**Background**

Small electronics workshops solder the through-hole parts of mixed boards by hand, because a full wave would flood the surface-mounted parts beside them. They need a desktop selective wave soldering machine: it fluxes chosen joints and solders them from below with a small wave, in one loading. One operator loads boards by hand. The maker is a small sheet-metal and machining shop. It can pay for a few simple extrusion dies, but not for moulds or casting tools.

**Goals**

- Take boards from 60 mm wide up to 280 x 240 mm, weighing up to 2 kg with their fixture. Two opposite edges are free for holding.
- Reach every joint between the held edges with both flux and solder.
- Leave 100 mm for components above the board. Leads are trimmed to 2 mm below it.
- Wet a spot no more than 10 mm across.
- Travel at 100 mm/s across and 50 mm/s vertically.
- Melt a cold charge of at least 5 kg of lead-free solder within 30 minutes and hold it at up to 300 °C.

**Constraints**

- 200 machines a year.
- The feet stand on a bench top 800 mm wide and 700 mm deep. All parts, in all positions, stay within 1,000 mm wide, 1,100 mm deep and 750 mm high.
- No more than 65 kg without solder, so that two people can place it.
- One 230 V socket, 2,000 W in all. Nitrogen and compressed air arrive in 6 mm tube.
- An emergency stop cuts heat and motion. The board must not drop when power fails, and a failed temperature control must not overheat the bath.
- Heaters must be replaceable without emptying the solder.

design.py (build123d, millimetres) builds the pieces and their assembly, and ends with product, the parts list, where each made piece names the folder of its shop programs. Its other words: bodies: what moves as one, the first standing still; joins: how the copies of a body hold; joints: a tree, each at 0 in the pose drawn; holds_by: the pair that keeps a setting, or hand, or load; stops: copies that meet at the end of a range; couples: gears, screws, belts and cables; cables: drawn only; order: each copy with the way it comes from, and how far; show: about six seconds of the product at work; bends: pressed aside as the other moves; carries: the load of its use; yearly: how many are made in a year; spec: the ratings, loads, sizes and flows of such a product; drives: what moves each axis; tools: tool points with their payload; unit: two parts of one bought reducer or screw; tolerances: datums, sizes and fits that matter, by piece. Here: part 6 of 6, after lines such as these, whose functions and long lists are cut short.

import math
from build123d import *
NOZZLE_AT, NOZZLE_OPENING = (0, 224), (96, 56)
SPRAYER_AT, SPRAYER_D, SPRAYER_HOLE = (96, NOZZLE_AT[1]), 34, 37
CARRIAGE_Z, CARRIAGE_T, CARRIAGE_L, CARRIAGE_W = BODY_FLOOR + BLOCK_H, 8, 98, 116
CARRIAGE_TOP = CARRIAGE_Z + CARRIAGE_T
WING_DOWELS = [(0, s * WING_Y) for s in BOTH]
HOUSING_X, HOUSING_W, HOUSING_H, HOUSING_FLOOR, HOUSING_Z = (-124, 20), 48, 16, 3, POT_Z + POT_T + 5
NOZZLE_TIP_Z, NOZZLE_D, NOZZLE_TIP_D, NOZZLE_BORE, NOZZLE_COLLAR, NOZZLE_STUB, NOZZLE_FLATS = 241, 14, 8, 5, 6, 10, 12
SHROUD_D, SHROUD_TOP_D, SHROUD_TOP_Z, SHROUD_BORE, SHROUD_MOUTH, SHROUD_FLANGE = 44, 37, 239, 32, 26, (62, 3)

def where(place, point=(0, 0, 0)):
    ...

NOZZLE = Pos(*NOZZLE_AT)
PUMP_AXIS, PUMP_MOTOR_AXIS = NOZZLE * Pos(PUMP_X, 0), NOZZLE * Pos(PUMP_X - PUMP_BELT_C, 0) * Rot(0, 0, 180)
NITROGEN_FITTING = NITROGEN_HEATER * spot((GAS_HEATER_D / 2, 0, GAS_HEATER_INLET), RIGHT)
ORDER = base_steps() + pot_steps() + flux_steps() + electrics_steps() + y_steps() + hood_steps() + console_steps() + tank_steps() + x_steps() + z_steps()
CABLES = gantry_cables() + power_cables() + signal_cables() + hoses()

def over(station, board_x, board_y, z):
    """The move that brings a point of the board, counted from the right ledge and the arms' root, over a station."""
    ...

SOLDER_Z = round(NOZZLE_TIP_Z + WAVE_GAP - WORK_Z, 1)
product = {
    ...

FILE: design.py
    # 230 V, 8 A: fused inlet, terminal strip; from there the logic supply, the three instruments and, through both contactors in series, motor supply and heaters.
    # Heaters, 3 x 400 W: contactors, solid state relay, terminal strip, glass-sleeved leads. The dark instrument reads the front bath probe and drives the relay.
    #   The nitrogen heater, 200 W, has its own thermostat, and a glass-sleeved lead with an earth core from the contactor's side of the strip.
    # 48 V, 4.4 A: motor supply to the four drivers (4.2 A peak each; 0.5 mm2). From the left they serve the X, Z, pump and Y motors; Y and Z have an encoder cable each.
    #   X and Z run through the deck elbow, the Y conduit and the junction box, and Z on through the X conduit.
    # 24 V, 2.2 A: logic supply to the control board; from it screen (with RS-485), both fans, three home sensors, Z brake, jet valve and nitrogen valve.
    # 5 V, 0.2 A: made on the board, for its logic and the step and direction lines. Start, pedal, "solder molten", the mushroom's second contact
    #   and the drivers' alarm line are its inputs. An alarm ends all steps, and closes the Z brake without the processor.
    # Stop circuit, 24 V: the mushroom, the red button, the pale limiters (plate probe, 400 C, and rear bath probe) and the green reset (which the first contactor then bridges) lie in series with the
    #   contactors' two coils, which are in parallel. When they drop, motors, pump and heaters are dead, and so is the board's rail for brake and valves: the brake closes.
    #   The air dump valve lies across the coil, so the flux tank is vented outside the cabinet at every stop.
    # Earth: inlet to the hood's stud, on to the electrical plate, the heater plate's own screw and lug, the floor, the console plate, the wrist strap socket and the junction box.
    #   Pot, lid and nozzle are sprung metal on metal to the heater plate by its pillars. Deck and wiring guard are earthed by their screws. The gantry has nothing above 48 V.
    # Joints are taught on the screen, over a scan of the board that comes in by the USB socket; a camera is left out
    "cables": CABLES,
    "order": ORDER,
    "show": [
        {"move": {"width": -60, "impeller": 240}, "seconds": 0.7},
        {"move": {**over(SPRAYER_AT, 30, 120, -70), "impeller": 960}, "seconds": 2.4},
        {"move": {**over(SPRAYER_AT, 30, 210, -70), "impeller": 1260}, "seconds": 0.9},
        {"move": {**over(NOZZLE_AT, 30, 210, -75), "impeller": 1620}, "seconds": 1},
        {"move": {"z": SOLDER_Z, "impeller": 1800}, "seconds": 0.4},
        {"move": {**over(NOZZLE_AT, 30, 120, SOLDER_Z), "impeller": 2160}, "seconds": 1.2},
        {"move": {"z": -60, "impeller": 2340}, "seconds": 0.6},
        {"move": {"x": 0, "y": 0, "z": 0, "impeller": 2880}, "seconds": 3.4},
    ],
    "carries": [{"on": ["Board ledge-1", "Board ledge-2"], "newtons": 20}],
    "spec": {"grams": 50000, "size": [None, None, 638], "volts": 230, "watts": 1850,
             "hot": {**{f"Cartridge heater-{k}": 350 for k in (1, 2, 3)}, "Nitrogen heater-1": 330},
             "flows": [{"of": "molten solder", "in": where(PUMP_AXIS, (0, 0, HOUSING_Z + 1)), "out": where(NOZZLE, (0, 0, NOZZLE_TIP_Z - 1)), "bore": 3},
                       {"of": "nitrogen", "in": where(NITROGEN_FITTING, (0, 0, 13)), "out": where(NOZZLE, (9, 0, SHROUD_TOP_Z - 1)), "bore": 3}]},
    "tolerances": {piece: {"features": [{"at": [x, y, z], "position": 0.035} for x, y in WING_DOWELS]}
                   for piece, z in (("Module carriage", CARRIAGE_T / 2), ("X saddle", CARRIAGE_TOP + 3), ("Z saddle", CARRIAGE_TOP + 3))},
}
